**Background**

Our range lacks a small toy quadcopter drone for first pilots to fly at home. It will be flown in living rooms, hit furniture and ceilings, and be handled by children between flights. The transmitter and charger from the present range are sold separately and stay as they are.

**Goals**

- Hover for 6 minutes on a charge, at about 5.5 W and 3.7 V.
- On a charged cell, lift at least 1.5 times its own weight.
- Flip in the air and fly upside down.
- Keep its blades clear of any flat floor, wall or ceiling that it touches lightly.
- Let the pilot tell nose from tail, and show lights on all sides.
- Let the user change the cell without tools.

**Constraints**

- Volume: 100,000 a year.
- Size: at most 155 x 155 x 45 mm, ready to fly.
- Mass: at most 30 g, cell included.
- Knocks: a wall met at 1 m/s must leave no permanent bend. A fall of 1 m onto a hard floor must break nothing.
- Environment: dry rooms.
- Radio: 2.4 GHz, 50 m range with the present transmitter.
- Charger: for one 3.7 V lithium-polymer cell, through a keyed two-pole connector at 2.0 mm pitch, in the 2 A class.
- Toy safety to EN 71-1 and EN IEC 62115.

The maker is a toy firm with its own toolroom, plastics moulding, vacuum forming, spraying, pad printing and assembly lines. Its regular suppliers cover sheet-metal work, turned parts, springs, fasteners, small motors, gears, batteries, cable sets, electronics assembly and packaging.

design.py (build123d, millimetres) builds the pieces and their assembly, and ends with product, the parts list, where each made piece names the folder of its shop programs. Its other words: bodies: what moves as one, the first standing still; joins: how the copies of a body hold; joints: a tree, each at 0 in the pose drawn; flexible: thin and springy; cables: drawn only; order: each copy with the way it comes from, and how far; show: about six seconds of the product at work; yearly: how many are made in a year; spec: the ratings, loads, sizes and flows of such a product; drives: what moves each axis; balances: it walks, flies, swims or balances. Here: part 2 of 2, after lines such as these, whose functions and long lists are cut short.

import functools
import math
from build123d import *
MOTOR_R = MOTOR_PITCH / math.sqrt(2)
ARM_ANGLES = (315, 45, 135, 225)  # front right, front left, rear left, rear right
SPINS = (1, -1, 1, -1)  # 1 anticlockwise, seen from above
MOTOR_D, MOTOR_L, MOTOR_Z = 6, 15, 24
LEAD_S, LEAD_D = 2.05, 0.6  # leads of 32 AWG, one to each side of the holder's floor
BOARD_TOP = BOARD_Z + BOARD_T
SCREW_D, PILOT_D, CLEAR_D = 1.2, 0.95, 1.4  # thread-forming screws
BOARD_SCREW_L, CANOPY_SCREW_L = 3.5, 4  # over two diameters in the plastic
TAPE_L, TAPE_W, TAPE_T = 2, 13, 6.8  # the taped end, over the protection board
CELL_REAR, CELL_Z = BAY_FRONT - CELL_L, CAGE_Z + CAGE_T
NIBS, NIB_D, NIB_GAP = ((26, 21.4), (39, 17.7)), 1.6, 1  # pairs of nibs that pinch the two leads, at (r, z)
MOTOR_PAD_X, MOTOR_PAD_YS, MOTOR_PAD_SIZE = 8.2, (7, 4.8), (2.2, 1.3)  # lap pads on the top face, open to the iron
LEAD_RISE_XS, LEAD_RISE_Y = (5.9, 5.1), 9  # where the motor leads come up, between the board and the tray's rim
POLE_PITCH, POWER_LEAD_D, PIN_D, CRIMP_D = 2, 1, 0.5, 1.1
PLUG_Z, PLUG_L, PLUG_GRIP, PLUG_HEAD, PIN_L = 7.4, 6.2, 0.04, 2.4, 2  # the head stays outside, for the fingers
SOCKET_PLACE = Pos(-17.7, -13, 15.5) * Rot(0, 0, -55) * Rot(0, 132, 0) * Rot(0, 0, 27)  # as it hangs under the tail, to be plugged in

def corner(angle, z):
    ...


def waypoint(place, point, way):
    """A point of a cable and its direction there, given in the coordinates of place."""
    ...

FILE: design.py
def motor_lead(angle, side, colour):
    """From the end cap round the holder's floor, up the arm's channel, under the board's ear, up beside the board and in a loop onto its pad."""
    arm, s = Rot(0, 0, angle), side * (LEAD_D / 2 + 0.02)
    along = Vector(1, 0, 0).rotate(Axis.Z, angle)
    sx, sy = math.copysign(1, along.X), math.copysign(1, along.Y)
    inner = side * sx * sy < 0  # the inner lead comes up nearer the board's middle, and goes to the inner pad
    rise = Vector(sx * LEAD_RISE_XS[inner], sy * LEAD_RISE_Y, BOARD_TOP)
    pad = Vector(sx * MOTOR_PAD_X, sy * MOTOR_PAD_YS[inner], BOARD_TOP)
    run = [((MOTOR_R, side * LEAD_S, MOTOR_Z - MOTOR_L), (0, 0, -1)), ((MOTOR_R - 2.2, side * 1.9, 6.5), (-1, -0.2 * side, -0.2)),
           ((48.1, side * 0.6, 7.6), (-0.7, -0.2 * side, 0.8)), ((44, s, 14.9), (-1, 0, 0.8)), ((NIBS[1][0], s, NIBS[1][1]), (-1, 0, 0.33)),
           ((NIBS[0][0], s, NIBS[0][1]), (-1, 0, 0.2)), ((17.2, s, 22.25), (-1, 0, 0)), ((13.7 - 0.4 * inner, s, 22.1), (-1, 0, 0))]
    under = (rise.X + sx * 1.9, rise.Y - sy * 0.6 * inner, 22.1)
    chord = pad - rise
    loop = [(under, (-sx, 0, 0)), (rise - Vector(0, 0, 1.1), (0, 0, 1)), (rise, (0, 0, 1)), (rise + chord / 2 + Vector(0, 0, chord.length / 2), chord), (pad, (0, 0, -1))]
    return {"d": LEAD_D, "finish": f"{colour} plastic", "through": [*(waypoint(arm, *p) for p in run), *(waypoint(Location(), *p) for p in loop)]}


def cell_lead(side, colour):
    """From the cell's taped end, beside the latch, down along the socket and round into the plug."""
    mouth, bend = SOCKET_PLACE * Pos(side * POLE_PITCH / 2, 0, PLUG_Z + PLUG_L), 3 * POWER_LEAD_D
    y, z = side * 0.6 - 4.5, CELL_Z + TAPE_T - 2
    return {"d": POWER_LEAD_D, "finish": f"{colour} plastic", "through": [
        waypoint(Location(), (CELL_REAR, y, z), (-1, 0, 0)),
        waypoint(Location(), (CELL_REAR - bend - 0.6 * side - 0.6, y - bend - 0.6 * side, z - 1 - 0.6 * side), (0, -1, -0.4)),
        waypoint(mouth, (0, 2 * bend, 0), (0, 0, 1)), waypoint(mouth, (0, bend, bend), (0, -1, 0)), waypoint(mouth, (0, 0, 0), (0, 0, -1))]}


ROTORS = ("front right rotor", "front left rotor", "rear left rotor", "rear right rotor")
PROPELLERS = ("White propeller CCW-1", "White propeller CW-1", "Black propeller CCW-1", "Black propeller CW-1")
LEAD_COLOURS = (("white", "black"), ("blue", "red"), ("white", "black"), ("blue", "red"))
MOTOR = "coreless motor 6 x 15 with leads, shaft 0.8 x 6, 3.7 V 0.9 A, 2 ohm, 50000 rpm"
CELL = "lithium polymer pouch cell 881723, 3.7 V, 220 mAh, 25 C, with protection board and leads"
SOCKET = "socket of the Molex 51006 kind, 2 poles, 2.0 mm pitch, with two 26 AWG leads"
PLUG = "plug of the Molex 51005 kind, 2 poles, 2.0 mm pitch"  # it comes crimped on the cell's leads, and is listed and fitted apart


def motor_copies(n):
    once = ("can", "sleeve", "magnet", "end cap", "shaft", "coil", "commutator")
    return [f"Motor {part}-{n}" for part in once] + [f"Motor {part}-{k}" for part in ("bush", "brush") for k in (2 * n - 1, 2 * n)]


def spin(*turns):
    """Each rotor turned so far its own way."""
    return {rotor: 360 * way * n for rotor, way, n in zip(ROTORS, SPINS, turns)}


product = {
    "name": "Toy quadcopter",
    "yearly": 100000,
    "pieces": {
        "Frame": {"folder": "frame", "material": "PA6", "finish": "black plastic"},
        "Canopy": {"folder": "canopy", "material": "ABS", "finish": "#b5101e paint"},
        "White propeller CCW": {"folder": "propeller_ccw", "material": "PP", "finish": "white plastic"},
        "White propeller CW": {"folder": "propeller_cw", "material": "PP", "finish": "white plastic"},
        "Black propeller CCW": {"folder": "propeller_ccw", "material": "PP", "finish": "black plastic"},
        "Black propeller CW": {"folder": "propeller_cw", "material": "PP", "finish": "black plastic"},
        "Flight board": {"folder": "flight_board", "material": "FR4", "finish": "green plastic"},
        "Motor can": {"bought": MOTOR, "material": "steel, nickel plated", "finish": "nickel", "grams": 0.6},
        "Motor sleeve": {"bought": MOTOR, "material": "steel", "finish": "nickel", "grams": 0.12},
        "Motor bush": {"bought": MOTOR, "material": "sintered bronze", "finish": "bronze", "grams": 0.01},
        "Motor magnet": {"bought": MOTOR, "material": "neodymium magnet", "finish": "nickel", "grams": 0.76},
        "Motor end cap": {"bought": MOTOR, "material": "PBT-GF30", "finish": "black plastic", "grams": 0.04},
        "Motor brush": {"bought": MOTOR, "material": "silver alloy", "finish": "silver", "grams": 0.006},
        "Motor shaft": {"bought": MOTOR, "material": "stainless steel 420, hardened", "finish": "steel", "grams": 0.08},
        "Motor coil": {"bought": MOTOR, "material": "copper", "finish": "copper", "grams": 0.3},
        "Motor commutator": {"bought": MOTOR, "material": "silver alloy on PBT", "finish": "silver", "grams": 0.03},
        "Aerial": {"bought": "sleeved wire aerial 2.4 GHz, 31 mm", "material": "copper wire in pvc", "finish": "clear", "grams": 0.06},
        "Board screw": {"bought": f"TAPPING {SCREW_D}x{BOARD_SCREW_L}"},
        "Canopy screw": {"bought": f"TAPPING {SCREW_D}x{CANOPY_SCREW_L}", "finish": "blackened steel"},
        "Cell": {"bought": CELL, "material": "foil pouch, lithium polymer", "finish": "silver foil", "grams": 7.3},
        "Power socket": {"bought": SOCKET, "material": "PA6", "finish": "white plastic", "grams": 0.12},
        "Socket pin": {"bought": SOCKET, "material": "brass, tinned", "finish": "tin", "grams": 0.05},
        "Red power lead": {"bought": SOCKET, "material": "copper wire in silicone", "finish": "red plastic", "grams": 0.07, "flexible": True},
        "Black power lead": {"bought": SOCKET, "material": "copper wire in silicone", "finish": "black plastic", "grams": 0.07, "flexible": True},
        "Cell plug": {"bought": PLUG, "material": "PA6", "finish": "white plastic", "grams": 0.05},
        "Plug contact": {"bought": PLUG, "material": "phosphor bronze, tinned", "finish": "tin", "grams": 0.03},
    },
    "bodies": {"frame": ["Frame-1"],
               **{rotor: [f"Motor shaft-{n}", f"Motor coil-{n}", f"Motor commutator-{n}", propeller] for n, (rotor, propeller) in enumerate(zip(ROTORS, PROPELLERS), 1)}},
    "joins": [*([f"Motor can-{n}", "Frame-1", "snap"] for n in range(1, 5)),  # the barbs lock on its flat face, the pads keep it from turning
              *([propeller, f"Motor shaft-{n}", "press"] for n, propeller in enumerate(PROPELLERS, 1)),
              *([wire, "Flight board-1", "solder"] for wire in ("Aerial-1", "Red power lead-1", "Black power lead-1")),
              ["Cell-1", "Frame-1", "snap"],
              ["Cell plug-1", "Power socket-1", "press"]],  # a friction lock that the fingers pull apart
    "joints": [{"name": rotor, "type": "hinge", "on": "frame", "moves": rotor, "at": list(corner(angle, MOTOR_Z).position), "axis": [0, 0, 1]}
               for rotor, angle in zip(ROTORS, ARM_ANGLES)],
    # Direct drive, 0.7 mN m an ampere, 1.3 mN m at stall. Hover takes 17,700 rpm and 0.36 mN m; full throttle on a charged cell gives 23,000 rpm,
    # 0.6 mN m and 11.5 g of thrust a rotor, 1.57 times the weight in all. The motor's winding and the blade's section are estimates
    "drives": [{"joint": rotor, "by": [f"Motor can-{n}", f"Motor shaft-{n}"], "rated": 0.0005, "peak": 0.001, "speed": 138000, "brake": False}
               for n, rotor in enumerate(ROTORS, 1)],
    "balances": True,
    # VBAT, 3.7 V: from the cell (5.5 A steady) through plug, socket and two 26 AWG leads to J1, the shunt R6 and four ceramic buffers.
    # In hover each motor takes 0.5 A at about 75% duty and 96 kHz: 1.7 A from the cell, or 6 minutes with a fifth of the charge kept back. The plug bears 2 A steadily, and a climb for seconds.
    # U5 and U6 limit the cell's current to 3.6 A, pulse by pulse, in a climb, at the start, on reversing and with blocked rotors.
    # +3V0, 50 mA: from the regulator U4 to the controller U1, the six-axis sensor U2, the radio U3, the limiter and the four lights, all on the board.
    # Motors 1 to 4, 0.9 A each (1.8 A with one blocked): a full bridge each (Q1 to Q16, 4 A, every gate driven by U1), pads J2 to J5,
    # two 32 AWG leads in each arm. The aerial stands in J6.
    # There is no switch, fuse, thermistor, brake or encoder: the plug cuts the supply, and the cell's protection board opens on a short circuit.
    # Stopping the motors without a signal, below 3 V or when a rotor stays blocked is the firmware's job, which is no part of this design
    "cables": [*(motor_lead(angle, side, colour) for angle, colours in zip(ARM_ANGLES, LEAD_COLOURS) for side, colour in zip((-1, 1), colours)),
               cell_lead(-1, "red"), cell_lead(1, "black")],
    "order": [
        {"put": ["Frame-1"]},
        *({"put": motor_copies(n), "from": [0, 0, 1], "travel": 25} for n in range(1, 5)),
        # The aerial and the power leads are soldered from below while the board is still free
        {"group": "board", "steps": [{"put": ["Flight board-1"]}, {"put": ["Aerial-1"], "from": [0, 0, 1], "travel": 5},
                                     {"put": ["Power socket-1", "Socket pin-1", "Socket pin-2", "Red power lead-1", "Black power lead-1"], "from": [0, 0, 1], "travel": 3}]},
        {"put": ["@board"], "path": [[0, 0, 1.7], [7, -1, 0], [0, -7, 3], [0, 0, 25]]},  # the socket swings in under the rear right arm
        {"put": [f"Board screw-{n}" for n in range(1, 5)], "from": [0, 0, 1], "travel": 15},
        # Here the motors' leads, laid between the nibs before, are lap-soldered from above onto the open pads J2 to J5
        {"put": ["Canopy-1"], "from": [0, 0, 1], "travel": 25},
        {"put": ["Canopy screw-1"], "from": [0, -1, 0], "travel": 10},
        {"put": ["Canopy screw-2"], "from": [0, 1, 0], "travel": 10},
        {"put": list(PROPELLERS), "from": [0, 0, 1], "travel": 12},  # each holder stands on an anvil, so that its arm bears none of the push
        {"put": ["Cell-1"], "from": [-1, 0, 0], "travel": 45},
        {"put": ["Cell plug-1", "Plug contact-1", "Plug contact-2"], "from": waypoint(SOCKET_PLACE, (0, 0, 0), (0, 0, 1))[2], "travel": 6},
        # For flight the mated socket is pressed up into the clip under the tail, and its leads lie in the canopy
    ],
    "show": [{"light": True, "seconds": 0.5}, {"move": spin(1, 1, 1, 1), "seconds": 1}, {"move": spin(6, 6, 6, 6), "seconds": 1.5, "steady": True},
             {"move": spin(10, 10, 12, 12), "seconds": 1.5, "steady": True}, {"move": spin(16, 14, 18, 16), "seconds": 1.5, "steady": True}],
    "spec": {"size": [130, 130, 40], "grams": 29.3, "volts": 3.7, "watts": 6.2, "run_hours": 0.1},
}
